Hotels, clinics and offices that rent front-desk equipment from us want visitors met when the desk is busy. We need a reception robot: a wheeled figure whose fixed arms hold a portrait touchscreen. It greets people by voice, leads them to a room and returns to its dock.

1. Volume is 150 a year. Works cost is to be at most 5,000 euros each, with at most 40,000 euros for all tooling.
2. We are a small metal and plastics shop. We do not laminate, and two people do final assembly.
3. At most 700 mm wide, 750 mm deep, 1,750 mm tall and 60 kg.
4. The picture is at least 28 inches and covers heights from 600 to 1,100 mm, for standing and seated visitors.
5. It guides at 3 km/h. After the stop button, a fault or loss of power it stops within 0.5 m.
6. Routes include 1 in 12 ramps, some of damp stone. It must climb, descend and hold there without power.
7. A 100 N shove anywhere on the picture must neither tip nor damage it. A push of a fifth of its weight, 1.2 m up, from behind or the side should not tip it.
8. It runs 6 hours on a charge at 24 V and 80 W average.
9. It charges at our existing dock: two sprung contacts 60 mm apart, 100 mm above the floor, with an infrared beacon midway.
10. It stops short of people, obstacles, stairs and raised sills.
11. Staff can wheel it by hand when it is switched off.
12. The head turns 40 degrees each way and nods 10 degrees each way, and cannot trap a finger.
13. One person reaches fuse and main switch behind a lock, and changes the battery without dismantling the figure.

The designer's answer:

**What the lobby does to it**

I budget 45 kg. A rough sum of the pieces, without leads, comes nearer 51 kg. I use 51 kg where weight hurts and 45 kg where it helps.

- Ramp: 51 × 9.81 / 12 = 42 N, plus about 10 N of rolling drag when climbing.
- Shove at the picture's top, 1,205 mm up. The screen leans 15 degrees, so 97 N push back and 26 N push down: 97 × 1.205 − 26 × 0.41 = 106 N m about the rear castors.
- Shove at the picture's foot: 57 N m where the screen's brackets leave the chest.

**Standing up to a push**

| Choice | Alternative | Why it loses |
|---|---|---|
| Two drive wheels amidships, four castors | Drive wheels at the rear corners, one front castor | With wheels 200 mm out and 264 mm back, the tipping edge passes 74 mm from the centre of mass: 45 × 9.81 × 0.074 / 1.2 = 27 N tips it |
| Sprung drive wheels | Rigid axle | At a ramp's foot the castors lift the wheels 186/12 × 294/480 = 9.5 mm clear |
| Leading arms | Trailing arms | Braking forward would unload the tyres |
| Steel brackets carry the screen | The arms carry it | 36 N m at each 20 mm square shoulder bar: 36,000 / (4 × 30 × 5) = 60 MPa on a 3 mm plastic wall |
| Formed and hollow-moulded shells | Injection moulding | Moulds this large would consume the tooling budget |

The front castors stand 216 mm ahead and 280 mm apart, the rear ones 264 mm behind and 144 mm apart. That is as far out as their forks clear the rim. The battery lies low at the rear, against the screen's weight in front.

**Wheels that keep their grip**

A 150 mm wheel at 120 rpm gives 0.94 m/s, or 3.4 km/h. A 30:1 gearhead would give 2.8 km/h, so I take 25:1. Climbing at the full 60 kg needs 61 × 0.075 / 2 = 2.3 N m per wheel, against 3.9 N m rated.

Each gearmotor hangs on a 5 mm steel arm. The pivot lies 140 mm behind the axle and 57.5 mm above the floor, so braking adds 57.5/140 = 0.41 of its force to the tyre's load. The wheel falls 11 mm, enough for the ramp's foot. After about 2.4 mm of rise it becomes a rigid foot.

The springs are soft: each tyre bears 84 N, and the castors keep most of the weight. Driving forward therefore has limited grip: about 45 N at a friction of 0.3, and 69 N at 0.5.

Spring-applied motor brakes give 2 × 0.1 × 25 / 0.075 = 67 N. A pull-and-twist knob behind the hatch lifts both by cable, without current.

**A frame inside a figure**

Four 20 mm square tubes rise from a 6 mm chassis plate to the waist. The top shove puts about 104 N m on feet 164 mm apart: 104 / 0.164 / 2 = 320 N in each leg, about 3 MPa of direct stress. A bolted-on chest frame carries screen, arms and neck. Each bracket blade is 3 × 80 mm. A shove at the foot and the 9 kg screen's own 19 N m together give (57,400 + 19,400) / 2 / 3,200 = 12 MPa.

The hands float 1.7 mm each way on their screws, which takes up the errors of shells and frame.

**A head that looks but does not pinch**

A NEMA 17 stepper turns the head through 3:1 spur gears. A 2 kg head of about 0.02 kg m², reaching 90 degrees/s in 0.2 s, needs 0.16 N m against 0.7 N m rated. A hollow spindle in two 6004 bearings passes the cable. The welded frame is not accurate enough for gears, so the neck plate floats 1.3 mm each way and is clamped with a 0.1 mm shim in the mesh.

A worm gearmotor nods the head and holds it without power. Gravity asks 2 × 9.81 × 0.024 = 0.5 N m of its 3.5 N m. The head's rim glides within 4 mm of a fixed ball.

**Making 150 a year**

| Pieces | Material | Process and what it asks |
|---|---|---|
| Base shell, rear lobe, torso, head shells | ABS | formed over plugs, routed; open shapes, walls that thin |
| Skirt, upper arms | PA6 | rotational moulding; closed hollows, routed openings |
| Forearms, elbows, sensor bezels, small mounts, trim | PA12 | laser sintering; no tools, free curves |
| Chassis plate, swing arms, brackets | mild steel S235 | laser, bend, tap |
| Frames | mild steel S235 | sawn tube and laser-cut plate, welded |
| Screen housing, mount, cover | aluminium 5052-H32 | laser, bend |
| Pivot pins, wheel hubs, spindle | steel C45 | turning |
| Neck gear, pinion | aluminium 7075-T6, brass C360 | turning, hobbing |

The formed base shell varies in size. Its lugs are therefore bonded in a jig with a polyurethane bead, and screwed through slots in the plate.

Bought parts include gearmotors, castors, battery, scanner, 31.5 inch panel, 3 mm toughened glass, computers and motor drivers.

**Power, leads and stopping**

The 24 V, 20 Ah pack feeds a 15 A fuse, the main switch and a power board. Two relays in series supply the drives, each coil with its own contact of the stop button. The screen stays on after a stop. One trunk climbs inside the frame between keyed plugs at the hatch and the waist; the screen's leads cross in a sleeve.

A scanner looks out through a slot 103 mm up. Five twin ultrasonic sensors, a floor ranger and three drop sensors cover what it misses. Four microphones in the chest and two loudspeakers in the skirt serve the greeting by voice, which needs a trial in a noisy lobby.

**Building and opening it**

Castors, drives, battery bed, electronics and lower frame go on the plate, and the chassis is tested bare. Base shell, skirt, chest, torso, head, screen and arms follow. The battery and the rear lobe come last.

For a battery change, two screws free the rear lobe and two more free an angle; the battery then slides out. Deeper work needs two people to lift the body off, because the base shell is one piece.

**Check against the brief**

| Need | Verdict |
|---|---|
| 1 Cost, tooling | Not costed: parts, labour and tooling must be priced before release. Plug-formed shells, sintered trim and bought drives serve it |
| 2 Shop | Met: no laminating, groups built on the bench; the heaviest that two people then place is the 9 kg screen |
| 3 Size, mass | Met: about 615 wide, about 660 deep over screen and rim, about 1,558 tall with the head nodded; 45 to 51 kg, to be weighed |
| 4 Picture | Met: 31.5 inches, from about 530 to 1,205 mm |
| 5 Speed | Met on the level: 3.4 km/h available; slower down ramps. Question to the buyer: is 1.8 km/h enough there? |
| 5 Stopping | To be tested: 0.83² / (2 × 67/51) = 0.26 m on the level; about 0.42 m down a damp ramp, where I hold the speed to 0.5 m/s because 3 km/h would take 0.7 m even on a dry one; all before the brake's delay |
| 6 Ramp, dry | Met at a friction of 0.5: climbing 69 N against 52 N, holding by the brakes 67 N against 42 N |
| 6 Ramp, damp | Climbing missed: 45 N against 52 N. Holding nose-up is bare: 45 N against 42 N |
| 7 Shove on the picture | To be tested. At 45 kg it resists with 441 × 0.25 = 110 N m against 106; the front castors may lift. The brackets' bolted flanges and the glass need a trial too |
| 7 Other pushes | Missed: at 51 kg at most 61 N from behind and 74 N from the side, against 100 N |
| 8 Running time | 24 × 20 / 80 = 6.0 h, without reserve; to be tested. An aged pack falls short, so a larger one must go in |
| 9 Dock | Positions met: contacts 60 apart, 100 up, receiver between them. The rim below stands about 7 mm further out than the contacts, so docking is to be tested; if the dock's contacts reach out less than that, the robot's must stand further out |
| 10 Sensing | To be tested: people, obstacles, stairs and sills must each be seen from beyond the stopping distance, brake's delay included |
| 11 Wheeling by hand | Not shown yet: the release knob lifts the brakes, but the effort of turning the gearheads is to be tested |
| 12 Head | Met: 45 and 15 degrees each way, gap within 4 mm |
| 13 Service | Met: locked hatch, four screws for the battery, two of them reached from under the rim |

Of three weak spots I accept only the last, and that only if its trial succeeds. The screen's forward place and the compact base cost stability. The push needs 1.2/5 = 0.24 m from centre of mass to tipping edge, against 0.146 m in front and 0.178 m at the side: the front castors and drive wheels must stand further out to give it, with some to spare because the body leans on its springs before it tips, and the rear castors further back for the shove. Front castors 94 mm further forward leave the drive wheels at least 280/12 × 294/574 = 12 mm clear at a ramp's foot, so these must fall further than their 11 mm. Leading arms favour braking over climbing. Stiffer springs must raise the grip on damp stone above what climbing takes at the final weight, 52 N at 51 kg and 61 N at 60 kg, though the castors then lift sooner in a shove. The 50 mm castors do not climb a 15 mm sill, so the robot depends on its floor ranger there, which must first prove that it stops the robot short.

The model that follows still has the small base, the 11 mm fall and the soft springs. These three changes, the larger battery, the pricing, and the trials named above, at the final weight, hold up its release.

design.py (build123d, millimetres) builds the pieces and their assembly, and ends with product, the parts list, where each made piece names the folder of its shop programs. Part 1 of 4:

FILE: design.py
"""Reception robot: a wheeled figure whose fixed arms hold a portrait touchscreen. It faces -Y; its left is +X."""

import math
from bisect import bisect
from functools import cache

from build123d import *


def sin(degrees):
    return math.sin(math.radians(degrees))


def cos(degrees):
    return math.cos(math.radians(degrees))


def grid(across, deep, x=0, y=0):
    """The four corners of a hole pattern."""
    return [(x + i * across / 2, y + j * deep / 2) for j in (-1, 1) for i in (-1, 1)]


def circle(diameter, count, start=0):
    """The places on a bolt circle."""
    return [(diameter / 2 * cos(start + 360 * k / count), diameter / 2 * sin(start + 360 * k / count)) for k in range(count)]


def paired(*points):
    """Each place on the left, and its twin on the right."""
    return [(side * x, y) for x, y in points for side in SIDES]


SIDES = (1, -1)
ON = (Align.CENTER, Align.CENTER, Align.MIN)
UNDER = (Align.CENTER, Align.CENTER, Align.MAX)
FLIP = Rot(180, 0, 0)
CLEAR = {3: 3.4, 4: 4.5, 5: 5.5, 6: 6.6, 8: 9}  # ISO 273 clearance holes
PITCH = {3: 0.5, 4: 0.7, 5: 0.8, 6: 1, 8: 1.25, 10: 1.5}
CLINCH = {3: (4.2, 6.3, 1.5), 4: (5.4, 7.9, 2), 6: (8.7, 11, 4)}  # self-clinching nuts: hole, body, height
PILOT = 2.3  # for 2.9 thread-forming screws
BOND, BEAD = 0.15, 2  # glue line; polyurethane bead, which fills a gap
PRESS = 0.015  # interference of a bearing in its seat

# ---- Skin. Angles run round from the front (0) by the left (90).
WALL = 3
BASE_WALL, HEAD_WALL, PRINT_WALL = 4, 2.5, 2.5  # formed walls are drawn at their mean
RIM_Z, BASE_TOP, SKIRT_Z, HIP_Z, TORSO_Z, SHOULDER_Z = 54, 398, 404, 835, 841, 1280
BASE_PLAN = (238, 250, 283, 313, 326, 318, 281, 240, 229, 247, 280, 303, 310)  # radius of the rim at every 15 degrees
BASE_REST = -244.5  # small flats on the rim's front, on which the shell lies to be routed
BASE_NECK = (126, -100, 128)  # half width, front, back
BASE_FLARE = ((26, 1.012), (54, 1), (88, 0.975), (120, 0.925), (150, 0.835), (180, 0.69), (210, 0.525), (250, 0.335), (300, 0.17), (350, 0.062), (398, 0))  # height, share of the rim's spread
SKIRT_ROWS = (  # height, half width, front, back
    (404, 125, -99, 127), (460, 127, -101, 129), (520, 135, -107, 135), (595, 152, -120, 146),
    (670, 168, -133, 154), (720, 171, -134, 153), (780, 162, -120, 136), (835, 140, -96, 110))
TORSO_ROWS = (  # height, half width, front, back, fullness
    (815, 138, -89, 108, 2.1), (841, 132, -88, 102, 2.1), (880, 124, -86, 93, 2.2), (940, 118, -88, 84, 2.3),
    (1020, 123, -104, 82, 2.4), (1100, 137, -115, 85, 2.6), (1165, 148, -113, 86, 2.7), (1212, 153, -100, 83, 2.7),
    (1245, 149, -81, 76, 2.7), (1265, 132, -63, 65, 2.7), (1275, 100, -51, 54, 2.5), (1281, 50, -38, 40, 2.2))
SHOULDER_X, SEAM, DRAFT = 140, 0.3, 3
UPPER_ARM_ROWS = (  # middle x, half width, front (y, z), back (y, z)
    (181, 34, -53, 935, 17, 935), (181, 36, -52, 1015, 24, 1015), (180, 39, -54, 1090, 33, 1090), (173, 47, -58, 1155, 45, 1155),
    (162, 55, -58, 1200, 48, 1200), (150, 53, -49, 1232, 44, 1232), (138, 39, -33, 1252, 32, 1252), (124, 12, -10, 1262, 10, 1262))
ELBOW_ROWS = (
    (181, 34, -53, 935, 17, 935), (180, 34, -54, 930, 12, 895), (179, 34, -56, 926, 2, 861),
    (178, 33, -59, 924, -24, 847), (177, 33, -63, 924, -55, 851), (176, 33, -68, 926, -84, 861))
FOREARM_ROWS = ((176, 33, -68, 926, -84, 861), (169, 35, -110, 948, -131, 881), (160, 34, -150, 972, -171, 908), (151, 30, -191, 1001, -207, 942))
HEAD_HALF, HEAD_Y, HEAD_Z = 129, -6, 1425
HEAD_PROFILE = (  # radius from the head's middle at every 30 degrees, from the face over the crown; how much it is drawn in toward the ears
    (115, -0.03), (113, 0.01), (118, 0.09), (123, 0.11), (113, 0.08), (110, 0.03),
    (115, -0.06), (124, -0.1), (119, -0.06), (114, -0.04), (120, -0.05), (121, -0.06))
EAR_X, EAR_Y, EAR_Z, EAR_D, EAR_H = 123, -10, 1441, 80, 8
EAR_SCREWS = circle(40, 4, 45)
HEAD_BAND_Y, HEAD_BAND_W, HEAD_BAND_T = -13, 16, 2
CREST_ROWS = ((1462, 106, 2, 52), (1490, 93, 4, 60), (1520, 70, 14, 59), (1543, 48, 27, 54), (1551, 35, 34, 50), (1553, 24, 39, 46))
EYE_X, EYE_Z, EYE_D, EYE_SINK, LENS_D, LENS_T, PUPIL_D = 53, 1445, 44, 4, 36, 4, 16
EYE_BOARD_D, EYE_BOARD_DEPTH, EYE_SCREWS = 58, 18, circle(48, 2)
MOUTH_Z, MOUTH_W, MOUTH_H, MOUTH_R, MOUTH_PAD_Y = 1379, 32, 7, 1.6, -100
HEAD_OPENING_D, HEAD_OPENING_Y = 123, 2  # its rim stays within 4 of the neck's ball in every pose
BALL_R, BALL_TOP, BALL_SCREWS = 65, 1348, paired((12, -35))
COLLAR_D, COLLAR_TOP_D, COLLAR_H, COLLAR_SCREW_Z = 97, 87, 27, 1298

# ---- Openings and trim
SLOT_Z, SLOT_H, SLOT_W, CUT_R = 103, 22, 524, 5
LOBE_Y, LOBE_LAP = 228, 8  # the rear lobe comes off at its seam, for the battery
LOBE_SEAMS = ((60, 238), (180, LOBE_Y), (-60, 238))  # direction of each lobe, and how far out its seam lies
HIP_SEAM = (667, 678, 709, 743, 763, 772, 774)  # its height at every 15 degrees, from the front to the side
YOKE_SEAM = ((80, 880), (77, 940), (77, 1010), (78, 1080), (83, 1125), (98, 1155), (115, 1176), (121, 1205), (121, 1235), (121, 1258))  # x, z on chest and back, up to the shoulder
SEAM_R, SEAM_DEPTH = 5, 1.1
MAST_Y, MAST_OPENING = 10, (156, 172, 30)
BAND_TOP, BAND_LOW, BAND_DIP, BAND_T, BAND_PLAY = 412, 397, 10, 1.3, 2  # the play is for the base shell's outside, which no tool forms
BAND_MOUTH, SKIRT_FLOAT = (127, -101, 129), 4  # the skirt hangs from the waist, with 2 of play round its foot and 4 under it
SONARS = ((0, 188), (64, 148), (-64, 148), (172, 140), (-172, 140))  # angle, height
SONAR_PITCH, SONAR_D, SONAR_L, BEZEL_D, BEZEL_DEPTH = 26, 16, 12, 22, 17
SONAR_TILT = 30  # down from square to the flare, so that every beam lies within 9 degrees of level
RANGER_Z, RANGER_HOLE, RANGER_TILT, RANGER_SIZE = 455, 30, 40, (18, 13)
WINDOW_Z, WINDOW_PITCH, WINDOW_W, WINDOW_H, WINDOW_R = 332, 30, 22, 28, 3
HATCH_Z, HATCH_W, HATCH_H, LOCK_Z = 300, 150, 144, 328
HATCH_PEGS = paired((40, HATCH_Z - HATCH_H / 2 + 7))
DOCK_Z, DOCK_PITCH, DOCK_D, DOCK_Y, DOCK_EYE_D = 100, 60, 18, 286, 8
SPEAKER_Z, SPEAKER_DEPTH, GRILLE_D = 514, 18, 4
GRILLE = [(0, 0), *circle(26, 6), *circle(52, 12)]
MIC_Z, MIC_X, MIC_D, CHEST_EYE_D, MIC_DEPTH = 1243, (-48, -16, 16, 48), 3, 6, 14
CAPSULE, BOOT, BOOT_LIP, BOOT_SEAT, MIC_FLOORS = (6, 2.2), (8, 3.4), 0.6, 7.7, (6, 4.7, 4.7, 6)  # the floors follow the chest, so that all four ports are 5 long
AERIAL, AERIAL_Y, AERIAL_Z = (10, 40, 1), -34, 1220  # in the shoulders, behind plastic only
STOP_Z, STOP_HOLE = 1075, 22.5  # IEC 60947-5-1 panel hole
POST_Z, WAIST_SCREW_Z, WAIST_SCREW_ANGLES = (1124, 1150), 850, (30, -30, 150, -150)
WAIST_OPENING, WAIST_SCREWS = (134, 100, 8), grid(70, 128, y=MAST_Y)

# ---- Screen: a 31.5 inch panel. Its own frame lies on the middle of its back, Y up the screen, Z toward the viewer.
SCREEN_W, SCREEN_H, SCREEN_T, SCREEN_LEAN, SCREEN_TOP = 434, 740, 30, 15, (0, -158, 1226)
SCREEN = Location(SCREEN_TOP, (90 - SCREEN_LEAN, 0, 0)) * Pos(0, -SCREEN_H / 2, -SCREEN_T)
HAND_X, HAND_Y, HAND_D, HAND_T, HAND_SCREW_PITCH, WRIST_D = 151, 114, 106, 4, 90, 74
ELBOW_HOLE, WRIST_HOLE, FOREARM_SPIGOT, HAND_HOLE = (40, 12), (34, 10), 12, 7.5  # square seats: side and corner; the hand floats 1.7 each way on its screws
CAMERA_W, CAMERA_RISE, CAMERA_DROP, CAMERA_NOSE = 26, 11, 13, 5

# ---- Chest frame
TUBE, STUB_Z, STUB_END, STUB_SCREW_X = 20, 1192, 185, 165
STUB_HOLE = (TUBE + 0.6, TUBE + 0.6, 2.5)
BLADE_X, BLADE_Z, BLADE_H, SCREEN_LEAD_Z, GROMMET_HOLE = 65, 1040, 80, 965, 25
NECK_D = 60
PLATE_T, BRACKET_T, THIN_T, VENT_D = 4, 3, 1.5, 7
LEG_X, POST_DEEP, TUBE_WALL, STUB_WALL = 50, 40, 1.5, 2
WAIST_Z, CHEST_TOP = HIP_Z - WALL, 1214
CHEST_BOLTS, TRUNK_HOLE = grid(48, 68, y=MAST_Y), (56, 28, 8)
CHEST_Y, BLADE_BOLTS = -POST_DEEP / 2 - PLATE_T, grid(172, 56, y=BLADE_Z)
PILLAR_D, PILLAR_THREAD = 10, 10
NECK_BOARD, VOICE_MODULE, NECK_BOARD_Z, NECK_BOARD_SPACER = (72, 84), (56, 40), 1064, 6

# ---- Neck
MODULE, GEAR_TEETH, PINION_TEETH, GEAR_W, GEAR_Z, GEAR_HUB, BACKLASH = 1, 60, 20, 8, 1230, 9, 0.1
GEAR_HUB_D, PINION_HUB_D = 34, 16
STEPPER_Y, STEPPER_SCREWS = MODULE * (GEAR_TEETH + PINION_TEETH) / 2, grid(31, 31)  # NEMA 17
NECK_STANDOFFS, NECK_STANDOFF_H = paired((30, -27), (44, 47)), 30
HOUSING_Z, HOUSING_H, HOUSING_SCREWS = CHEST_TOP + NECK_STANDOFF_H + 2 * PLATE_T, 57, circle(51, 4, 45)
SHORT_DOWEL, DOWEL_SUNK, DOWEL_PLAY, HOUSING_DOWELS, STEPPER_PILOT = (4, 10), 6.5, 0.04, circle(51, 2), 22.3
MESH_HOLE = 6.6  # the neck plate floats 1.3 each way on the welded frame, and is clamped with a 0.1 shim in the gears' mesh
NECK_BEARING, NOD_BEARING = (20, 42, 12), (8, 16, 5)  # 6004 and 688: bore, outside, width
SPINDLE_BORE, SPINDLE_FLANGE, SPINDLE_FLANGE_T, SPINDLE_FLAT = 12, 45, 6, 9.3
SPINDLE_TOP = HOUSING_Z + HOUSING_H + 1 + SPINDLE_FLANGE_T
LIMIT_D, LIMIT_PIN, LIMIT_PIN_HOLE, LIMIT_PIN_X, LIMIT_PIN_SUNK = 58, (4, 20), 4.04, 25.5, 11  # bonded: a press would distort the bearing's seat
YOKE_Z, YOKE_HALF, YOKE_W, YOKE_SCREWS = SPINDLE_TOP + BRACKET_T, 26, 44, grid(20, 28)
NOD_Z, WORM_SCREWS = 1355, grid(48, 30, x=-11)
HUB_D, HUB_L, HUB_SCREWS, HUB_SET_Z = 28, 17, circle(20, 3, 30), 5
CRADLE_HALF, CRADLE_Y, CRADLE_SCREWS = YOKE_HALF + BRACKET_T + 1 + HUB_L, -42, paired((34, 1378), (34, 1400))
TURN_SENSOR_Y, NOD_SENSOR_Z, MAGNET = -22, 1334, (6, 3)
TURN_RANGE, TURN_STOP, NOD_RANGE, NOD_STOP = 45, 48, 15, 17
NOD_PIN_R, NOD_PIN_ANGLE = 10, 210
NOD_MAGNET_ANGLE = 14  # the switch is on through one half of the nod and off through the other, and changes with the head level

# ---- Chassis and drives
CASTOR_H, CASTOR_D, CASTOR_TRAIL, CASTOR_STEM = 70, 50, 18, (10, 12)
CASTORS = paired((140, -216), (72, 264))  # as far out as their forks clear the rim, under which the wheels swing
DECK_T = 6
DECK_Z = CASTOR_H + DECK_T
WHEEL_D, WHEEL_W, TRACK, AXLE_Y = 150, 45, 400, -12
AXLE_Z = WHEEL_D / 2
GEARHEAD_X, SHAFT_OFFSET, SHAFT_D, GEARMOTOR_L = 166, 15, 10, 128
MOTOR_SOCKETS = {"motor": (85, 44), "brake": (104, 33), "encoder": (121, 33)}  # behind the face, above the axis
MOTOR_SCREWS = [(x, y + SHAFT_OFFSET) for x, y in circle(94, 4, 45)]  # 80 mm gearhead flange
HUB_START, HUB_FLANGE, HUB_FACE, HUB_END = 7, 24, 32, 35  # from the gearhead's face
HUB_BOSS_D, HUB_FLANGE_D, HUB_PILOT_D, WHEEL_SCREWS = 26, 60, 24, circle(44, 4, 45)
KEY_W, KEY_L, KEY_Z, KEYWAY_TOP = 3, 16, 21, 6.4  # DIN 6885
LEVER_PIVOT, LEVER_L, SHEATH_STOP, RELEASE_TRAVEL, LEVER_SWING = (16, 33, -99), 42, -126, 8, 11  # the brake's hand release, from the gearhead's face
# Leading arms on low pivots: braking adds 0.41 of its force to the tyre's load.
PIVOT_Y, PIVOT_D, BUSH_D, BEAM, BEAM_Y, BEAM_SCREWS = 128, 12, 14, (228, 60, 25), 144, grid(130, 36)
PIVOT_X, PIVOT_Z = BEAM[0] / 2, CASTOR_H - BEAM[2] / 2
# The wheel falls 11, of which the foot of a 1 in 12 ramp takes 9.5. It rises only 2.4, and is then a rigid foot that the robot leans on.
DROOP, BUMP = 4.5, 1  # degrees
ARM_T, ARM_TOP, ARM_EYE, ARM_SLEEVE_D, BUSH_FLANGE, END_PLAY = 5, 137, 15, 20, 1, 0.15
ARM_SLEEVE_L = GEARHEAD_X + ARM_T - PIVOT_X - BUSH_FLANGE
PIN_SUNK, PIN_BORE, PIN_GRIP, PIN_PLAY = 30, 31, 0.03, 0.04
PIN_OUT, PIN_GROOVE, PIN_CLIP = 64, ARM_SLEEVE_L + 2 * BUSH_FLANGE + END_PLAY, (10, 1.2)
# The springs are soft: each tyre bears 84 N, and the castors keep two thirds of the weight.
SPRING_X, SPRING_Y, SPRING_D, SPRING_WIRE, SPRING_COILS, SPRING_FITTED, SPRING_FREE = 138, -82, 22, 1.4, 7, 32, 80
SPRING_Z = ARM_TOP + ARM_T
POST_D, POST_STOP, STEM_D, POST_H = 18, 44.1, 10, 95
CAP_D, CAP_T, SLEEVE_D, SLEEVE_L, CAP_FLOOR = 28, 3, 16, 28.1, DECK_Z + POST_H - SPRING_Z - SPRING_FITTED
DECK_WINDOWS = (((44, -205), (112, -205), (76, -156), (44, -156)), ((172, -186), (212, -186), (212, -156), (172, -156)))  # they lighten the front
LUG_ANGLES, LUG, LUG_SCREW, LUG_SLOT = (11, -11, 52, -52, 135, -135, 155, -155), (22, 36, 15), -19, (10, 6)  # the last pair holds the rear lobe; a slot gives 3 in and out, 1 across
LUG_RIB, LUG_GLUE = (12, 3), {11: 0.15, 52: 0.35, 135: 0.1, 155: 0.25}  # the film over a lug's spacer rib, by its angle
SCANNER_Y, SCANNER_SCREWS = -185, grid(40, 40)
BAFFLE_Y, BAFFLE_W, BAFFLE_H, BAFFLE_SCREWS = -131, 536, 46, paired((60, -142), (220, -142))
BAFFLE_HOLE, BAFFLE_LEADS = 12, [(x, 16) for x in (185, -185, 0)]
DROP_SENSORS, REAR_DROP_SENSOR, DROP_SCREWS = paired((192, -205)), (0, 280), paired((13, 0))
BATTERY, BATTERY_Y, BATTERY_PLAY, MAT_T, MAT_FITTED, GUARD_T = (180, 120, 75), 176, 0.5, 5, 3.5, 3
BATTERY_Z, BATTERY_SOCKET_Z = MAT_FITTED + GUARD_T, 56
STRAP_YS, STRAP_SCREW_X, ANGLE_SCREWS = (140, 200), 120, paired((25, BATTERY[1] / 2 + 15))
BATTERY_SCREWS = paired(*((STRAP_SCREW_X, y) for y in STRAP_YS)) + [(x, BATTERY_Y + side * y) for side in SIDES for x, y in ANGLE_SCREWS]

# ---- Lower frame and electronics
FOOT_W, FOOT_T, LEG_SPREAD, LEG_LEAN = 25, 10, 82, 3
FOOT_BOLTS = grid(2 * LEG_X, 2 * LEG_SPREAD, y=MAST_Y)
LEG_Z = DECK_Z + FOOT_T
LEG_L = (WAIST_Z - PLATE_T - LEG_Z) / cos(LEG_LEAN)
FRAME_TIE, TIE_TOP = (192, 16), BASE_TOP - BASE_WALL - 4
PANEL_T, PANEL_Y, PANEL_PITCH, SWITCH_Z, KNOB_Z, SHELF_Z, SHELF_FRONT = 2, 111, 26, 284, 257, 322, 52
SWITCH_HOLE, SWITCH_LAND, SWITCH_SPOT_FACE = 23, 2, 28  # the round rocker switch snaps behind 0.8 to 2.5 of panel
TRUNK_PLUG, SKIRT_PLUG, SHELL_PLUG, PLUG_H, PLUG_L = 37, 13, 31, 8, 28  # 24, 8 and 20 ways
SHELF_PLUGS = {TRUNK_PLUG: 87, SKIRT_PLUG: 75, SHELL_PLUG: 63}  # y of each
TRAY_Z, TRAY_PILLARS = 184, paired((55, -112), (112, 92))
BOARD_T, BOARD_Z = 1.6, TRAY_Z + 8
CHASSIS_BOARD, CHASSIS_BOARD_Y, MIC_BOARD = (160, 62), -120, (112, 18)
POWER_BOARD, POWER_BOARD_Y, POWER_SCREWS = ((104, -38), (104, -8), (66, 38)), 151, paired((98, -32), (58, 32)) + [(0, -32), (0, 32)]
DRIVERS, NAVIGATOR, CONVERTER = paired((134, -55)), (107, 38), (-107, 38)
DRIVER_SIZE, NAVIGATOR_SIZE, CONVERTER_SIZE = (61, 96, 28), (60, 84, 26), (58, 76, 22)

# ---- Inside the screen and on its back
CASE_T, CORNER = 2, 9
PANEL_SIZE, PANEL_Z, VIEW_AREA, GLASS_T, TAPE_T, BEZEL_T = (414, 722, 11), 12, (393, 698), 3, 3, 1  # 100 N bend the glass by half the tape's height
PANEL_SCREWS = paired((150, 300), (150, 0), (150, -300))
COMPUTER, COMPUTER_Y, COMPUTER_Z, SOCKET_H = (146, 100), -80, 6, 13.5  # the tallest socket is the RJ45 jack
BAY_W, BAY_L, BAY_Y, BAY_H, BAY_SCREWS = 180, 150, -60, 20, paired((50, -110), (50, 0))
COVER_L, COVER_Y, COVER_H, COVER_SCREWS = 204, -72, 27, [(y, 12) for y in (-115, -5)]
PAD_W, PAD_T, PAD_FITTED = 50, 2, 1.6
SPREADER_TOP = COVER_H - THIN_T - PAD_FITTED - COMPUTER_Z
LOOM_D, LOOM_WALL, LOOM_BEND, CLIP_T, CLIP_SCREW, TIMING_Y = 12, 0.6, 45, 1.6, (14, 8), -190
MOUNT_Y, MOUNT_H, MOUNT_DEEP, CASE_LEAD_Y = 150, 224, 36, -154
VESA = paired(*((50, MOUNT_Y + y) for y in (-100, 0, 100)))  # VESA MIS-E 200 x 100, M4
MOUNT_BOLTS = [(190 + side * 25, -24) for side in SIDES]
HAND_SCREWS = paired((HAND_X - HAND_SCREW_PITCH / 2, HAND_Y), (HAND_X + HAND_SCREW_PITCH / 2, HAND_Y))
HOUSING_NUTS = [*VESA, *HAND_SCREWS, *BAY_SCREWS, (-CLIP_SCREW[0], CLIP_SCREW[1])]
CAMERA_SCREWS, CAMERA_LEAD_HOLE = paired((8, -13)), 6.5


def board_holes(size, x=0, y=0):
    return grid(size[0] - 10, size[1] - 10, x, y)


def unit_holes(size, x=0, y=0):
    return [(x, y + side * (size[1] / 2 - 4)) for side in SIDES]


TRAY_STANDOFFS = board_holes(CHASSIS_BOARD, y=CHASSIS_BOARD_Y) + [(x, y + POWER_BOARD_Y) for x, y in POWER_SCREWS]
TRAY_NUTS = [hole for size, place in zip((DRIVER_SIZE, DRIVER_SIZE, NAVIGATOR_SIZE, CONVERTER_SIZE), (*DRIVERS, NAVIGATOR, CONVERTER)) for hole in unit_holes(size, *place)]
MIC_SCREWS, PERSON_SCREWS, SPEAKER_SCREWS = paired((32, 0)), paired((32, WINDOW_Z)), grid(53, 53)

# ---- Keyed sockets on the boards, from each board's middle
CHASSIS_SOCKETS = {
    "sonar 1": (0, -25), "sonar 2": (52, -25), "sonar 3": (-52, -25), "drop 1": (34, -25), "drop 2": (-34, -25), "person": (-17, -25), "dock": (17, -25),
    "sonar 4": (58, 25), "sonar 5": (-58, 25), "encoder 1": (41, 25), "encoder 2": (-41, 25), "navigator": (23, 25), "neck": (2, 25), "power": (-21, 25),
    "driver 1": (66, 0), "driver 2": (-66, 0), "drop 3": (44, 9), "ranger": (38, -9)}
POWER_SOCKETS = {
    "battery": (-43, 29), "charger": (20, 32), "dock": (34, 32), "thermistor": (46, 32), "converter": (-77, -29), "driver 2": (-62, -29), "driver 1": (-46, -29), "neck": (-16, -29),
    "stop": (13, -33), "chassis": (34, -32), "brake 2": (54, -33), "brake 1": (67, -33), "navigator": (80, -33)}
NECK_SOCKETS = {"supply": (-18, -35), "chassis": (8, -35), "stepper": (-17, 36), "nod motor": (9, 36), "nod home": (30, 20), "turn home": (30, 5), "eyes": (30, -10)}
EYE_SOCKET, MIC_SOCKET = (0, 22), (0, -4)


# ======== Sculpted surfaces. A shape gives the point at an angle round it and a station along it. Shells are drawn in the robot's frame.

@cache
def curvatures(rows):
    """Second derivatives of the natural cubic spline through rows, whose first column is the station."""
    out = [[0.0] * len(rows[0]) for _ in rows]
    for _ in range(30):
        for k in range(1, len(rows) - 1):
            a, b = rows[k][0] - rows[k - 1][0], rows[k + 1][0] - rows[k][0]
            out[k] = [(6 * ((q - m) / b - (m - p) / a) - a * u - b * v) / (2 * (a + b)) for p, m, q, u, v in zip(*rows[k - 1:k + 2], out[k - 1], out[k + 1])]
    return out


def between(rows, station):
    """The row at any station."""
    k = min(max(bisect([row[0] for row in rows], station) - 1, 0), len(rows) - 2)
    step = rows[k + 1][0] - rows[k][0]
    b = (station - rows[k][0]) / step
    a = 1 - b
    return [a * p + b * q + ((a ** 3 - a) * u + (b ** 3 - b) * v) * step ** 2 / 6 for p, q, u, v in zip(*rows[k:k + 2], *curvatures(rows)[k:k + 2])][1:]


@cache
def numbered(rows, step=1, first=0):
    return tuple((first + k * step, *row) for k, row in enumerate(rows))


def oval(angle, z, half, front, back):
    return Vector(half * sin(angle), (front + back) / 2 - (back - front) / 2 * cos(angle), z)


def base_shape(angle, z):
    plan = numbered(tuple((r,) for r in BASE_PLAN + BASE_PLAN[-2:0:-1]) * 3, 15, -360)
    radius, share, neck = between(plan, angle % 360)[0], between(BASE_FLARE, z)[0], oval(angle, z, *BASE_NECK)
    return neck + (Vector(radius * sin(angle), -radius * cos(angle), z) - neck) * share


def skirt_shape(angle, z):
    return oval(angle, z, *between(SKIRT_ROWS, z))


def band_shape(angle, z):
    foot = base_shape(angle, BAND_LOW - BAND_DIP) + Vector(sin(angle), -cos(angle)) * BAND_PLAY
    return foot + (oval(angle, BAND_TOP, *BAND_MOUTH) - foot) * ((z - foot.Z) / (BAND_TOP - foot.Z))


def torso_shape(angle, station):
    z, half, front, back, full = between(numbered(TORSO_ROWS), station)
    swell = 1 + (2 ** (0.5 - 1 / full) - 1) * sin(2 * angle) ** 2
    depth = (back - front) / 2 - (back + front) / 2 * cos(angle)
    return Vector(half * swell * sin(angle), -depth * swell * cos(angle), z)


def limb(rows):
    def shape(angle, station):
        x, half, y0, z0, y1, z1 = between(numbered(rows), station)
        return Vector(x + half * sin(angle), (y0 + y1 + (y0 - y1) * cos(angle)) / 2, (z0 + z1 + (z0 - z1) * cos(angle)) / 2)
    return shape


upper_arm_shape, elbow_shape, forearm_shape = limb(UPPER_ARM_ROWS), limb(ELBOW_ROWS), limb(FOREARM_ROWS)
EAR_LATITUDE = math.degrees(math.asin(EAR_X / HEAD_HALF))


def head_shape(angle, latitude):
    """Rings from ear to ear."""
    radius, pinch = between(numbered(HEAD_PROFILE * 3, 30, -360), angle % 360)
    radius *= cos(latitude) * (1 - pinch * sin(2 * latitude) ** 2)
    share = (HEAD_HALF * sin(latitude) / EAR_X) ** 2
    return Vector(HEAD_HALF * sin(latitude), HEAD_Y + (EAR_Y - HEAD_Y) * share - radius * cos(angle), HEAD_Z + (EAR_Z - HEAD_Z) * share + radius * sin(angle))


def crest_shape(angle, station):
    return oval(angle, *between(numbered(CREST_ROWS), station))


def outward(shape, angle, station):
    normal = (shape(angle + 0.05, station) - shape(angle - 0.05, station)).cross(shape(angle, station + 0.005) - shape(angle, station - 0.005)).normalized()
    return normal if normal.dot(shape(angle, station) - shape(angle + 180, station)) > 0 else -normal


def beneath(shape, angle, station, depth):
    return shape(angle, station) - outward(shape, angle, station) * depth if depth else shape(angle, station)


def solve(error, guess):
    """Where error comes to nothing, near guess."""
    for _ in range(12):
        miss = error(guess)
        if abs(miss) < 1e-9:
            break
        guess -= miss * 0.001 / (error(guess + 0.001) - miss)
    return guess


@cache
def skin(shape, start, end, depth=0, rings=12, points=12, seam=0, sunk=(0, 0), span=180):
    """The solid lofted at a depth under a shape, between two stations. Its flat ends are sunk by so much."""
    def station(angle, at, inward):
        origin = shape(0, at)
        axis = (shape(120, at) - origin).cross(shape(240, at) - origin).normalized()
        axis *= math.copysign(1, axis.dot(shape(180, at + 0.01) - shape(180, at)))
        return solve(lambda s: (beneath(shape, angle, s, depth) - origin).dot(axis) - inward, at)

    ends = cache(lambda angle: (station(angle, start, sunk[0]), station(angle, end, -sunk[1])))
    step = span / points

    def ring(share):
        point = lambda angle: beneath(shape, angle % 360, ends(angle % 360)[0] * (1 - share) + ends(angle % 360)[1] * share, depth)
        heading = lambda angle: (point(angle + 0.5) - point(angle - 0.5)) * step
        return Wire([Edge.make_spline([point(first + k * step) for k in range(points + 1)], [heading(first), heading(first + span)], parameters=list(range(points + 1)), scale=False)
                     for first in range(seam, seam + 360, span)])

    return Solid.make_loft([ring(k / rings) for k in range(rings + 1)])


def base_skin(depth=0, low=RIM_Z - 12):
    return skin(base_shape, low, BASE_TOP - depth, depth, rings=14, points=18)


def base_rests(depth=0):
    return block((-400, 400), (BASE_REST + depth, 400), (0, HIP_Z))


def skirt_skin(depth=0):
    return skin(skirt_shape, SKIRT_Z + depth, HIP_Z - depth, depth, rings=10, points=8, seam=90)


def flats(half, top, seam, depth):
    """Both sides and the top, drafted both ways from a seam."""
    def frame(y):
        less = depth + abs(y) * sin(DRAFT)
        return Wire.make_polygon([(side * (half - less), seam + y, z) for side, z in ((1, 0), (1, top - less), (-1, top - less), (-1, 0))])
    return Solid.make_loft([frame(y) for y in (-200, 0, 200)], ruled=True)


def shoulder_faces(depth=0):
    return flats(SHOULDER_X, SHOULDER_Z, 0, depth)


def ear_faces(depth=0):
    return flats(EAR_X - 0.1, 2 * HEAD_Z, EAR_Y, depth)


@cache
def torso_skin(depth=0):
    """An inner one runs out past the hip line."""
    body = (skin(torso_shape, 0.3 if depth else 1, len(TORSO_ROWS) - 1, depth, rings=22, sunk=(0, depth)) & shoulder_faces(depth)).solid()
    shoulders = [edge for edge in body.edges() if edge.center().Z > BLADE_Z and abs(edge.center().X) > SHOULDER_X - 10 and abs(edge.center().Y) > 1]
    return body.fillet(7 - depth, shoulders)


@cache
def head_skin(depth=0):
    return skin(head_shape, -EAR_LATITUDE, EAR_LATITUDE, depth, seam=75, sunk=(depth, depth)) & ear_faces(depth)


def block(x, y, z):
    return Solid.make_box(x[1] - x[0], y[1] - y[0], z[1] - z[0], Plane((x[0], y[0], z[0])))


def seat(shape, angle, station):
    """The frame on a surface: Z out of it, X level."""
    normal = outward(shape, angle, station)
    return Location(Plane(shape(angle, station), Vector(0, 0, 1).cross(normal), normal))


def torso_station(z):
    return solve(lambda s: torso_shape(0, s).Z - z, 1 + (z - TORSO_Z) / 60)


def torso_seat(angle, z):
    return seat(torso_shape, angle, torso_station(z))


def forearm_seat(side):
    """At the elbow, Z toward the wrist."""
    elbow, wrist = (Vector(side * x, (y0 + y1) / 2, (z0 + z1) / 2) for x, _, y0, z0, y1, z1 in FOREARM_ROWS[::3])
    return Location(Plane(elbow, (wrist - elbow).cross(Vector(1, 0, 0)).cross(wrist - elbow), wrist - elbow))


def eye_seat(side):
    latitude = math.degrees(math.asin(side * EYE_X / HEAD_HALF))
    return seat(head_shape, solve(lambda angle: head_shape(angle, latitude).Z - EYE_Z, 10), latitude)


@cache
def lobe_seam(direction, distance, radius):
    """The rod that sinks a seam over a lobe, from rim to rim."""
    way = Vector(sin(direction), -cos(direction))
    low = RIM_Z - 22
    crown = solve(lambda z: base_shape(direction, z).dot(way) - distance, 200)
    place = lambda turn, reach: (direction + 30 * reach * cos(turn), low + (crown - low) * reach * sin(turn))
    path = Edge.make_spline([beneath(base_shape, *place(turn, solve(lambda reach: base_shape(*place(turn, reach)).dot(way) - distance, 1)), SEAM_DEPTH - SEAM_R) for turn in range(0, 181, 10)])
    return Solid.sweep(Face(Wire.make_circle(radius, Plane(path @ 0, (path % 0).cross(way).cross(path % 0), path % 0))), Wire([path]))


def seam_rod(shape, places, radius, closed=False):
    """The rod that sinks a seam through places on a shape; a closed one comes as two halves."""
    path = Edge.make_spline([beneath(shape, angle, station, depth - SEAM_R) for angle, station, depth in places], periodic=closed)
    rings = [Wire.make_circle(radius, Plane(path @ t, (path % t).cross(path @ t - Vector(0, 0, min((path @ t).Z, STUB_Z))).cross(path % t), path % t)) for t in (k / 90 for k in range(91))]
    return [Solid.make_loft(half) for half in (rings[:46], rings[45:])] if closed else Solid.make_loft(rings)


@cache
def hip_seam(radius):
    heights = (HIP_SEAM + HIP_SEAM[-2:0:-1]) * 2
    return seam_rod(skirt_shape, [(15 * k, z, SEAM_DEPTH) for k, z in enumerate(heights)], radius, True)


@cache
def yoke_seam(side, radius):
    """From the belly over one shoulder to the small of the back; both ends fade out above the waist ring."""
    def place(x, z, guess, depth=SEAM_DEPTH):
        station = torso_station(z)
        return side * solve(lambda angle: torso_shape(angle, station).X - x, guess), station, depth

    (x, z), top = YOKE_SEAM[0], solve(lambda station: torso_shape(90, station).X - YOKE_SEAM[-1][0], 9.4)
    front, back = ([place(x, z - 20, guess, -1), *(place(*point, guess) for point in YOKE_SEAM)] for guess in (40, 140))
    return seam_rod(torso_shape, [*front, (side * 90, top, SEAM_DEPTH), *reversed(back)], radius)


SONAR_SEATS = [seat(base_shape, *place) * Rot(SONAR_TILT, 0, 0) for place in SONARS]
RANGER_SEAT, RANGER_AIM = seat(skirt_shape, 0, RANGER_Z), Location((0, 4, -4), (RANGER_TILT, 0, 0))
SPEAKER_SEATS = [seat(skirt_shape, side * 90, SPEAKER_Z) for side in SIDES]
EYE_SEATS = [eye_seat(side) for side in SIDES]
WAIST_SEATS = [torso_seat(angle, WAIST_SCREW_Z) for angle in WAIST_SCREW_ANGLES]
LOCK_SEAT, STOP_SEAT, MIC_SEAT, LEAD_SEAT = seat(base_shape, 180, LOCK_Z), torso_seat(180, STOP_Z), torso_seat(0, MIC_Z), torso_seat(0, SCREEN_LEAD_Z)
EAR_SEATS = [Location(Plane((side * EAR_X, EAR_Y, EAR_Z), (0, 1, 0), (side, 0, 0))) for side in SIDES]
HATCH_SEAT, ELBOW_TOP = seat(base_shape, 180, HATCH_Z), Pos((elbow_shape(0, 0) + elbow_shape(180, 0)) / 2)
FOREARM_SEATS, PALMS = [forearm_seat(side) for side in SIDES], [SCREEN * Pos(side * HAND_X, HAND_Y) * FLIP for side in SIDES]
FOREARM_WAY = sum((forearm_shape(angle, 0.25) - forearm_shape(angle, 0) for angle in (0, 180)), Vector()).normalized()
WINDOW_BACK_Y = round(base_shape(0, WINDOW_Z).Y) + 18


# ======== Features that many pieces share. Holes and bosses work on the part that is being built; the rest return a body or a frame.

def holes(points, diameter, depth=None, frame=Location()):
    """Holes down the frame's Z: blind to a depth, or 30 each way."""
    with Locations(*[frame * Pos(*point) for point in points]):
        Cylinder(diameter / 2, depth or 60, align=UNDER if depth else Align.CENTER, mode=Mode.SUBTRACT)


def bosses(points, diameter, height, frame=Location()):
    with Locations(*[frame * Pos(*point) for point in points]):
        Cylinder(diameter / 2, height, align=ON)


def facing(origin, normal, across=None):
    return Location(Plane(origin, x_dir=across, z_dir=normal))


def prism(frame, width, height, radius, length, points=((0, 0),)):
    """Rounded rectangles, drawn out along the frame's Z."""
    with BuildPart() as bar:
        with BuildSketch(Plane(frame)):
            with Locations(*points):
                RectangleRounded(width, height, radius)
        extrude(amount=length)
    return bar.part


def turned(*profile):
    """A body of revolution about Z through (diameter, z) corners."""
    with BuildPart() as body:
        with BuildSketch(Plane.XZ):
            with BuildLine():
                Polyline(*[(d / 2, z) for d, z in profile], close=True)
            make_face()
        revolve(axis=Axis.Z)
    return body.part


def spigot(frame, side, corner, length):
    """Bonded in a square seat, which clocks it."""
    with BuildPart() as peg:
        add(prism(Location(), side - 2 * BOND, side - 2 * BOND, corner, length))
        chamfer(peg.edges().group_by(Axis.Z)[-1], 0.8)
    return frame * peg.part


def dowel_hole():
    """Blind and reamed; the short dowel is bonded in it."""
    d = SHORT_DOWEL[0] + DOWEL_PLAY
    return turned((0, 0), (d, 0), (d, DOWEL_SUNK + 1), (0, DOWEL_SUNK + 2.2))


def about(frame, shape):
    """A piece that was cut from the skin, about its own origin."""
    with BuildPart() as piece:
        add(frame.inverse() * shape)
    return piece.part


def other_hand(left):
    with BuildPart() as right:
        add(left)
        mirror(about=Plane.YZ, mode=Mode.REPLACE)
    return right.part


def front_view(y=0):
    """X across, Y up, Z toward the front."""
    return Location(Plane.XZ.offset(-y))


def rear_view(y=0):
    return facing((0, y, 0), (0, 1, 0), (-1, 0, 0))


# ======== Base, skirt and torso

def base_room():
    """What the base shell is formed over."""
    with BuildPart() as room:
        add(base_skin(BASE_WALL, RIM_Z - 8) & base_rests(BASE_WALL))
        fillet(room.faces().sort_by(Axis.Z)[-1].edges(), 3)
        for lobe in LOBE_SEAMS:
            add(lobe_seam(*lobe, SEAM_R + BASE_WALL), mode=Mode.SUBTRACT)
    return room.part


@cache
def base_wall():
    with BuildPart() as shell:
        add(base_skin(low=RIM_Z) & base_rests())
        fillet(shell.faces().sort_by(Axis.Z)[-1].edges(), BASE_WALL + 3)
        for lobe in LOBE_SEAMS:
            add(lobe_seam(*lobe, SEAM_R), mode=Mode.SUBTRACT)
        add(base_room(), mode=Mode.SUBTRACT)
        add([prism(Pos(0, MAST_Y, BASE_TOP - 2 * WALL), *MAST_OPENING, 3 * WALL),
             prism(front_view(-150), SLOT_W, SLOT_H, CUT_R, 150, [(0, SLOT_Z)]),  # scanner slot
             prism(front_view(), WINDOW_W, WINDOW_H, WINDOW_R, 200, paired((WINDOW_PITCH / 2, WINDOW_Z))),
             prism(rear_view(), HATCH_W, HATCH_H, CUT_R, 300, [(0, HATCH_Z)])], mode=Mode.SUBTRACT)
        with Locations(*[place * Pos(side * SONAR_PITCH / 2, 0) for place in SONAR_SEATS for side in SIDES]):
            Cylinder(BEZEL_D / 2 + 0.25, 2 * BEZEL_DEPTH, mode=Mode.SUBTRACT)
        holes(paired((DOCK_PITCH / 2, DOCK_Z)), DOCK_D + 0.8, frame=rear_view(DOCK_Y))
        holes([(0, DOCK_Z)], DOCK_EYE_D, frame=rear_view(DOCK_Y))
    return shell.part


def make_base_shell():
    with BuildPart() as shell:
        add(base_wall())
        split(bisect_by=Plane.XZ.offset(SEAM - LOBE_Y))
    return shell.part


def make_rear_lobe():
    with BuildPart() as lobe:
        add(base_wall())
        split(bisect_by=Plane.XZ.offset(-SEAM - LOBE_Y), keep=Keep.BOTTOM)
    return lobe.part


def base_layer(outline, top, bottom):
    """The part of a prism that lies between two depths under the base's surface."""
    return (base_skin(top) & outline.solid()) - base_skin(bottom)


def make_lobe_flange():
    """Bonded in the base shell; the rear lobe laps over it"""
    with BuildPart() as flange:
        add(base_layer(block((-200, 200), (LOBE_Y - 12, LOBE_Y + LOBE_LAP), (DECK_Z + 6, HATCH_Z)), BASE_WALL + BOND, 2 * BASE_WALL))
        add(lobe_seam(180, LOBE_Y, SEAM_R + BASE_WALL + 2 * BOND), mode=Mode.SUBTRACT)
    return flange.part


def make_hatch():
    with BuildPart() as hatch:
        add(base_layer(prism(rear_view(), HATCH_W - 1.2, HATCH_H - 1.2, CUT_R, 300, [(0, HATCH_Z)]), 0, BASE_WALL - SEAM))
        bosses([(0, 0)], 23, 5.5, LOCK_SEAT * Pos(0, 0, -5))  # flat seats for the lock and its nut
        with BuildSketch(Plane(LOCK_SEAT)):  # double-D hole of a 16 mm cam lock
            Circle(8.15)
            Rectangle(13.8, 20, mode=Mode.INTERSECT)
        extrude(amount=10, both=True, mode=Mode.SUBTRACT)
        for peg in HATCH_PEGS:
            add(base_layer(prism(rear_view(), 16, 4, 1, 300, [peg]), WALL / 2, 3 * WALL))
    return about(HATCH_SEAT, hatch.part)


def make_hatch_frame():
    """The ledge that the hatch shuts on, with the cam's keeper"""
    with BuildPart() as keeper:
        add(prism(Location(), 30, 22, 3, 20))
        chamfer(keeper.edges().group_by(Axis.Z)[0], 1.5)  # the cam rides up here
    with BuildPart() as frame:
        add(base_layer(prism(rear_view(), HATCH_W + 20, HATCH_H + 16, 10, 300, [(0, HATCH_Z)]), BASE_WALL + BOND, BASE_WALL + WALL))
        add(prism(rear_view(), HATCH_W - 12, HATCH_H - 30, 8, 300, [(0, HATCH_Z)]), mode=Mode.SUBTRACT)
        add(prism(rear_view(), 16.6, 4.6, 1, 300, HATCH_PEGS), mode=Mode.SUBTRACT)
        add(base_skin(BASE_WALL + WALL / 2) & (LOCK_SEAT * Pos(0, 32, -15.6) * keeper.part).solid())
    return about(HATCH_SEAT, frame.part)


def make_sonar_bezel():
    """Two tubes along the beam, cut off to the slope of the shell."""
    eyes, slope = paired((SONAR_PITCH / 2, 0)), Plane(Rot(-SONAR_TILT, 0, 0))
    with BuildPart() as bezel:
        with BuildSketch(Plane.XY.offset(-BEZEL_DEPTH)):
            SlotCenterToCenter(SONAR_PITCH, BEZEL_D + 2)
        extrude(amount=BEZEL_DEPTH)
        split(bisect_by=slope.offset(-BASE_WALL - 3), keep=Keep.BOTTOM)
        bosses(eyes, BEZEL_D + 0.2, 2 * BEZEL_DEPTH, Pos(0, 0, -BEZEL_DEPTH))
        split(bisect_by=slope.offset(1.5), keep=Keep.BOTTOM)
        holes(eyes, SONAR_D + 0.3)
        chamfer([edge for face in bezel.faces().sort_by(Axis.Z)[-2:] for edge in face.edges()], 0.6)
    return bezel.part


def make_ranger_bezel():
    """Aims the floor ranger at the floor 390 ahead of the front castors."""
    d = RANGER_HOLE - 2 * BOND
    with BuildPart() as bezel:
        add(turned((0, 2), (d + 2, 2), (d + 4, 1), (d + 4, 0.1), (d, 0.1), (d, -11), (d - 2, -12), (0, -12)))
        add([RANGER_AIM * turned((0, 0), (7.4, 0), (33, 30), (0, 30)), prism(RANGER_AIM * FLIP, *(size + 2 * BOND for size in RANGER_SIZE), 1, 30)], mode=Mode.SUBTRACT)
    return bezel.part


def make_sensor_window():
    """Two thin panes on one pad, through which the radar looks for a person."""
    panes = paired((WINDOW_PITCH / 2, WINDOW_Z))
    with BuildPart() as window:
        add(base_skin(BASE_WALL + BOND) & prism(front_view(WINDOW_BACK_Y), 76, WINDOW_H + 8, 4, 40, [(0, WINDOW_Z)]).solid())
        for pane in panes:
            add(base_skin() & prism(front_view(WINDOW_BACK_Y), WINDOW_W - 0.5, WINDOW_H - 0.5, WINDOW_R, 40, [pane]).solid())
            add(base_skin(WALL / 2) & prism(front_view(WINDOW_BACK_Y + 1), WINDOW_W - 4.4, WINDOW_H - 4.4, 2.5, 40, [pane]).solid(), mode=Mode.SUBTRACT)
        holes(PERSON_SCREWS, PILOT, 8.5, rear_view(WINDOW_BACK_Y))
    return window.part


def make_dock_block():
    """Backs the charging contacts and the infrared receiver"""
    contacts = paired((DOCK_PITCH / 2, DOCK_Z))
    with BuildPart() as pad:
        add(base_skin(BASE_WALL + BOND) & prism(rear_view(DOCK_Y), DOCK_PITCH + 28, 28, 6, 40, [(0, DOCK_Z)]).solid())
        holes(contacts, DOCK_D + 0.6, 30, rear_view(DOCK_Y + 5 + 30))
        holes(contacts, CLEAR[5], frame=rear_view(DOCK_Y))
        holes([(0, DOCK_Z)], DOCK_EYE_D, frame=rear_view(DOCK_Y))
    return pad.part


def make_skirt_band():
    """Covers the joint of base and skirt, and centres both by a spigot."""
    low, (wide, deep, corner) = BAND_LOW - BAND_DIP, MAST_OPENING
    with BuildPart() as band:
        add(skin(band_shape, low - 1, BAND_TOP, -BAND_T - 0.4, rings=1, points=18))
        add([skin(band_shape, low - 2, BASE_TOP + BOND, -0.4, rings=1, points=18), skin(band_shape, SKIRT_Z - SKIRT_FLOAT, BAND_TOP + 1, -0.4, rings=1, points=18)], mode=Mode.SUBTRACT)
        with BuildSketch(Plane.XZ):  # the lower edge dips in front and behind
            with BuildLine():
                ThreePointArc((-140, BAND_LOW), (0, low), (140, BAND_LOW))
                Polyline((140, BAND_LOW), (140, low - 5), (-140, low - 5), (-140, BAND_LOW))
            make_face()
        extrude(amount=200, both=True, mode=Mode.SUBTRACT)
        add(prism(Pos(0, MAST_Y, BASE_TOP - 5), wide - 0.6, deep - 0.6, corner, BAND_TOP - BASE_TOP + 5))
        add(prism(Pos(0, MAST_Y, low), wide - 4.6, deep - 4.6, corner - 2, 40), mode=Mode.SUBTRACT)
    return band.part


def skirt_body(depth=0):
    with BuildPart() as body:
        add(skirt_skin(depth))
        fillet([edge for face in body.faces().filter_by(GeomType.PLANE) for edge in face.edges()], 6 - depth)
        for half in hip_seam(SEAM_R + depth):
            add(half, mode=Mode.SUBTRACT)
    return body.part


def make_skirt():
    with BuildPart() as skirt:
        add(skirt_body())
        add(skirt_body(WALL), mode=Mode.SUBTRACT)
        add([prism(Pos(0, MAST_Y, SKIRT_Z - WALL), *MAST_OPENING, 3 * WALL), prism(Pos(0, MAST_Y, HIP_Z - 2 * WALL), *WAIST_OPENING, 3 * WALL)], mode=Mode.SUBTRACT)
        holes(WAIST_SCREWS, CLEAR[4], frame=Pos(0, 0, HIP_Z))
        with Locations(*[place * Pos(*point) for place in SPEAKER_SEATS for point in GRILLE]):
            Cylinder(GRILLE_D / 2, 20, mode=Mode.SUBTRACT)
        holes([(0, 0)], RANGER_HOLE, frame=RANGER_SEAT)
    return skirt.part


@cache
def make_speaker_mount():
    """Bonded behind a grille, in two of whose holes its pegs stand; drawn in the frame of the left one"""
    pegs = paired(max(GRILLE))
    with BuildPart() as mount:
        add(prism(Pos(0, 0, -SPEAKER_DEPTH), 70, 70, 8, SPEAKER_DEPTH))
        holes([(0, 0)], 61)
        add(prism(Pos(0, 0, -15), 10, 8, 2, 15, [(1.08 * x, y) for x, y in pegs]))
        add(SPEAKER_SEATS[0].inverse() * skirt_skin(WALL + BOND), mode=Mode.INTERSECT)
        bosses(pegs, GRILLE_D - 2 * BOND, 5.5, Pos(0, 0, -10))
        chamfer(mount.edges().filter_by(GeomType.CIRCLE).group_by(Axis.Z)[-1], 0.4)
        holes(SPEAKER_SCREWS, PILOT, 9, Pos(0, 0, 9 - SPEAKER_DEPTH))
    return mount.part


def make_waist_ring():
    """The ledge at the hip line; the torso's halves are screwed to its lip."""
    with BuildPart() as ring:
        with BuildSketch(Plane.XY.offset(HIP_Z)):
            with BuildLine():
                Spline(*[(point.X, point.Y) for point in (beneath(torso_shape, angle, 1, -4) for angle in range(0, 360, 15))], periodic=True)
            make_face()
        extrude(amount=TORSO_Z - HIP_Z - SEAM)
        fillet(ring.edges().group_by(Axis.Z)[-1], 2)
        add(skin(torso_shape, 0.9, 1.55, WALL + BOND, rings=3))
        add(skin(torso_shape, 0.89, 1.7, WALL + 6, rings=3), mode=Mode.SUBTRACT)
        bosses(WAIST_SCREWS, 12, 5, Pos(0, 0, HIP_Z))
        add(prism(Pos(0, MAST_Y, HIP_Z - 1), *WAIST_OPENING, 10), mode=Mode.SUBTRACT)
        holes(WAIST_SCREWS, CLEAR[4], frame=Pos(0, 0, HIP_Z))
        with Locations(*WAIST_SEATS):
            Cylinder(PILOT / 2, 24, mode=Mode.SUBTRACT)
    return ring.part


@cache
def torso_body(depth=0):
    with BuildPart() as body:
        add(torso_skin(depth))
        add([yoke_seam(side, SEAM_R + depth) for side in SIDES], mode=Mode.SUBTRACT)
    return body.part

@cache
def torso_shell():
    with BuildPart() as shell:
        add(torso_body())
        add(torso_body(WALL), mode=Mode.SUBTRACT)
        holes([(0, 0)], NECK_D + 1, frame=Pos(0, 0, SHOULDER_Z))  # under the collar
        add(prism(facing((-200, 0, STUB_Z), (1, 0, 0), (0, 1, 0)), TUBE + 2, TUBE + 2, 2.5, 400), mode=Mode.SUBTRACT)  # round the shoulder bars
        with Locations(*WAIST_SEATS):
            Cylinder(CLEAR[3] / 2, 12, mode=Mode.SUBTRACT)
        for z, view in zip(POST_Z, (front_view(-200), rear_view(200))):
            holes([(0, z)], CLEAR[4], 200, view)
    return shell.part


def make_torso_front():
    with BuildPart() as front:
        add(torso_shell())
        split(bisect_by=Plane.XZ.offset(SEAM))
        add(prism(front_view(), 6, BLADE_H + 6, 2.5, 200, paired((BLADE_X + 1.5, BLADE_Z))), mode=Mode.SUBTRACT)  # for the screen's brackets
        holes([(x, 0) for x in MIC_X], MIC_D, frame=MIC_SEAT)
        holes([(0, 0)], CHEST_EYE_D, frame=MIC_SEAT)
        holes([(0, 0)], GROMMET_HOLE, frame=LEAD_SEAT)
    return front.part


def make_torso_back():
    with BuildPart() as back:
        add(torso_shell())
        split(bisect_by=Plane.XZ.offset(-SEAM), keep=Keep.BOTTOM)
        holes([(0, 0)], STOP_HOLE, frame=STOP_SEAT)
    return back.part


@cache
def make_left_seam_strip():
    """Bonded in the torso's front; the back laps over it"""
    with BuildPart() as strip:
        add(torso_skin(WALL + BOND))
        add(block((0, 200), (-14, 10), (WAIST_SCREW_Z + 20, 1100)), mode=Mode.INTERSECT)
        add(skin(torso_shape, 1, 6, WALL + PRINT_WALL), mode=Mode.SUBTRACT)
    return strip.part


def make_right_seam_strip():
    return other_hand(make_left_seam_strip())


def make_microphone_carrier():
    """Each capsule's boot is pressed down on a thin floor, close behind its own hole in the chest"""
    with BuildPart() as carrier:
        add(prism(Pos(0, 0, -MIC_DEPTH), 112, 16, 4, MIC_DEPTH))
        add(MIC_SEAT.inverse() * torso_skin(WALL + BOND), mode=Mode.INTERSECT)
        for x, floor in zip(MIC_X, MIC_FLOORS):
            add(Pos(x, 0) * turned((0, 0), (MIC_D, 0), (MIC_D, -floor), (BOOT_SEAT, -floor), (BOOT_SEAT, 0.6 - MIC_DEPTH), (BOOT_SEAT + 1.2, -MIC_DEPTH), (0, -MIC_DEPTH)), mode=Mode.SUBTRACT)
        holes([(0, 0)], CHEST_EYE_D + 1)
        holes(MIC_SCREWS, PILOT, 7, Pos(0, 0, 7 - MIC_DEPTH))
    return carrier.part


# ======== Arms

def upper_arm_body(depth=0):
    top, floor = len(UPPER_ARM_ROWS) - 1, TUBE / 2 + WALL - depth
    with BuildPart() as well:  # for the shoulder screw
        add(turned((0, floor), (11 + 2 * depth, floor), (15 + 2 * depth, floor + 50), (0, floor + 50)))
        fillet(well.edges().group_by(Axis.Z)[0], 1.5 + depth)
    with BuildPart() as body:
        add(skin(upper_arm_shape, 0, top - 0.3, depth, rings=14, points=6, seam=90, sunk=(depth, depth)))
        split(bisect_by=Plane.YZ.offset(SHOULDER_X + SEAM + depth))
        add(rear_view() * Pos(-STUB_SCREW_X, STUB_Z) * well.part, mode=Mode.SUBTRACT)
    return body.part


@cache
def make_left_upper_arm():
    with BuildPart() as arm:
        add(upper_arm_body())
        add(upper_arm_body(WALL), mode=Mode.SUBTRACT)
        add(prism(facing((SHOULDER_X, 0, STUB_Z), (1, 0, 0), (0, 1, 0)), *STUB_HOLE, 2 * WALL), mode=Mode.SUBTRACT)  # for the shoulder bar
        holes([(-STUB_SCREW_X, STUB_Z)], CLEAR[4], TUBE, rear_view(TUBE))
        add(prism(ELBOW_TOP, ELBOW_HOLE[0], *ELBOW_HOLE, 2 * WALL), mode=Mode.SUBTRACT)
    return arm.part


@cache
def make_left_elbow():
    """Its two spigots are bonded into the upper arm and the forearm."""
    end = len(ELBOW_ROWS) - 1
    with BuildPart() as elbow:
        add(skin(elbow_shape, 0, end, rings=10, points=3, span=90))
        add(skin(elbow_shape, 0.15, end + 0.1, 4, rings=10, points=3, span=90, sunk=(1, 0)), mode=Mode.SUBTRACT)
        add(spigot(ELBOW_TOP, *ELBOW_HOLE, 6))
        holes([(0, 0)], ELBOW_HOLE[0] - 6, 14, ELBOW_TOP * Pos(0, 0, 6))
        outer, inner = (skin(forearm_shape, 0, 0.1, depth, rings=1, points=6).faces().filter_by(GeomType.PLANE).sort_by(Axis.Y)[-1] for depth in (PRINT_WALL + 2 * BOND, 6.5))
        add(Solid.extrude(Face(outer.outer_wire(), [inner.outer_wire()]), FOREARM_WAY * FOREARM_SPIGOT))
    return elbow.part


@cache
def make_left_forearm():
    end, palm = len(FOREARM_ROWS) - 1, PALMS[0]
    with BuildPart() as forearm:
        add(skin(forearm_shape, 0, end, rings=6, points=6))
        split(bisect_by=Plane(palm).offset(HAND_T + 0.5))
        add(palm * turned((0, HAND_T), (WRIST_D, HAND_T), (WRIST_D, HAND_T + 1), (50, 14), (0, 14)))  # the wrist flares into the hand
        add(skin(forearm_shape, -0.1, end - 0.25, PRINT_WALL, rings=7, points=6), mode=Mode.SUBTRACT)
        add(spigot(palm * Pos(0, 0, HAND_T + 0.5) * FLIP, *WRIST_HOLE, HAND_T))
        holes([(0, 0)], WRIST_HOLE[0] - 5, frame=palm)
    return about(FOREARM_SEATS[0], forearm.part)


def make_hand():
    """A pad on the screen's back."""
    with BuildPart() as hand:
        add(turned((0, 0), (HAND_D, 0), (HAND_D, HAND_T - 1.5), (HAND_D - 3, HAND_T), (0, HAND_T)))
        add(prism(Location(), WRIST_HOLE[0], *WRIST_HOLE, HAND_T), mode=Mode.SUBTRACT)
        holes(paired((HAND_SCREW_PITCH / 2, 0)), HAND_HOLE)
    return hand.part


def make_right_upper_arm():
    return other_hand(make_left_upper_arm())


def make_right_elbow():
    return other_hand(make_left_elbow())


def make_right_forearm():
    return other_hand(make_left_forearm())


# ======== Head

def make_neck_collar():
    screws = [front_view() * Pos(0, COLLAR_SCREW_Z - SHOULDER_Z), rear_view() * Pos(0, COLLAR_SCREW_Z - SHOULDER_Z)]
    level = COLLAR_SCREW_Z - SHOULDER_Z
    with BuildPart() as collar:
        add(turned((COLLAR_D, -3), (COLLAR_TOP_D, COLLAR_H), (COLLAR_TOP_D - 4, COLLAR_H), (COLLAR_D - 4, -3)))
        add(Pos(0, 0, -SHOULDER_Z) * shoulder_faces(-SEAM), mode=Mode.SUBTRACT)
        add(turned((0, level - 5), (COLLAR_TOP_D + 2, level - 5), (COLLAR_TOP_D - 2, COLLAR_H), (0, COLLAR_H)))  # web that centres it on the neck housing
        holes([(x, side * y) for x, y in BALL_SCREWS for side in SIDES], PILOT, 9, Pos(0, 0, COLLAR_H))
        holes([(0, 0)], NECK_D + 0.3)
        for screw in screws:
            holes([(0, 0)], CLEAR[3], 60, screw * Pos(0, 0, 60))
            holes([(0, 0)], 6.5, 30, screw * Pos(0, 0, NECK_D / 2 + 6 + 30))
    return collar.part


def make_neck_guard():
    """One half of a ball about the crossing of the head's axes. The head glides over it, so that no finger gets under its rim"""
    floor = SHOULDER_Z + COLLAR_H - NOD_Z
    with BuildPart() as ball:
        with BuildSketch(Plane.XZ):
            Circle(BALL_R)
            with BuildSketch(mode=Mode.SUBTRACT):
                Circle(BALL_R - PRINT_WALL)
                split(bisect_by=Plane.ZX.offset(floor + PRINT_WALL))
            with Locations((NECK_D / 2 + BOND, floor)):
                Rectangle(BALL_R, BALL_TOP - NOD_Z - floor, align=Align.MIN, mode=Mode.INTERSECT)
        revolve(axis=Axis.Z)
        split(bisect_by=Plane.XZ.offset(0.1))
        holes(BALL_SCREWS, CLEAR[3], frame=Pos(0, 0, floor))
    return ball.part


@cache
def head_shell():
    with BuildPart() as shell:
        add(head_skin())
        add(head_skin(HEAD_WALL), mode=Mode.SUBTRACT)
        holes([(0, HEAD_OPENING_Y)], HEAD_OPENING_D, BALL_R, Pos(0, 0, NOD_Z))
        for ear in EAR_SEATS:
            holes(EAR_SCREWS, CLEAR[3], 10, ear)
    return shell.part


def mouth_outline():
    with BuildSketch() as mouth:
        with BuildLine():
            ThreePointArc((-MOUTH_W / 2, 0), (0, -MOUTH_H), (MOUTH_W / 2, 0))
            Line((MOUTH_W / 2, 0), (-MOUTH_W / 2, 0))
        make_face()
        fillet(mouth.vertices(), MOUTH_R)  # the cutter rounds its corners
    return mouth.sketch


def make_face_shell():
    with BuildPart() as face:
        add(head_shell())
        split(bisect_by=Plane.XZ.offset(-EAR_Y))
        for eye in EYE_SEATS:
            holes([(0, 0)], EYE_D, frame=eye)
        extrude(front_view() * Pos(0, MOUTH_Z) * mouth_outline(), amount=HEAD_HALF, dir=(0, -1, 0), mode=Mode.SUBTRACT)
    return face.part


def make_rear_head_shell():
    with BuildPart() as shell:
        add(head_shell())
        split(bisect_by=Plane.XZ.offset(-EAR_Y - SEAM), keep=Keep.BOTTOM)
    return shell.part


def make_head_crest():
    top = len(CREST_ROWS) - 1
    with BuildPart() as crest:
        add(skin(crest_shape, 0, top, rings=10, points=8))
        add(head_skin(-BOND), mode=Mode.SUBTRACT)
    return crest.part


def make_face_mount():
    """Bonded behind the mouth, whose opening its lip lines; its posts carry the head on the cradle"""
    back, middle = rear_view(CRADLE_Y - BRACKET_T), [(0, MOUTH_Z - MOUTH_H / 2)]
    with BuildPart() as mount:
        add((head_skin(HEAD_WALL + BOND) & prism(front_view(-60), 82, 42, 6, 80, [(0, MOUTH_Z + 7)]).solid()) - head_skin(HEAD_WALL + 4.5))
        for post in CRADLE_SCREWS:
            add(head_skin(HEAD_WALL + 2) & prism(front_view(CRADLE_Y - BRACKET_T), 10, 10, 3, 80, [post]).solid())
        add(head_skin(HEAD_WALL + 2) & prism(front_view(MOUTH_PAD_Y + 2), MOUTH_W + 9, MOUTH_H + 9, 3, 30, middle).solid())
        lip, hollow = (Solid.extrude((front_view(MOUTH_PAD_Y) * Pos(0, MOUTH_Z) * Face(mouth_outline().wire().offset_2d(-inset))), (0, -30, 0)) for inset in (BOND, 1.2))
        add(head_skin(0.8) & lip)
        add(hollow, mode=Mode.SUBTRACT)  # the dark of the mouth
        holes(CRADLE_SCREWS, 5, 9, back)  # for M4 heat-set inserts
    return mount.part
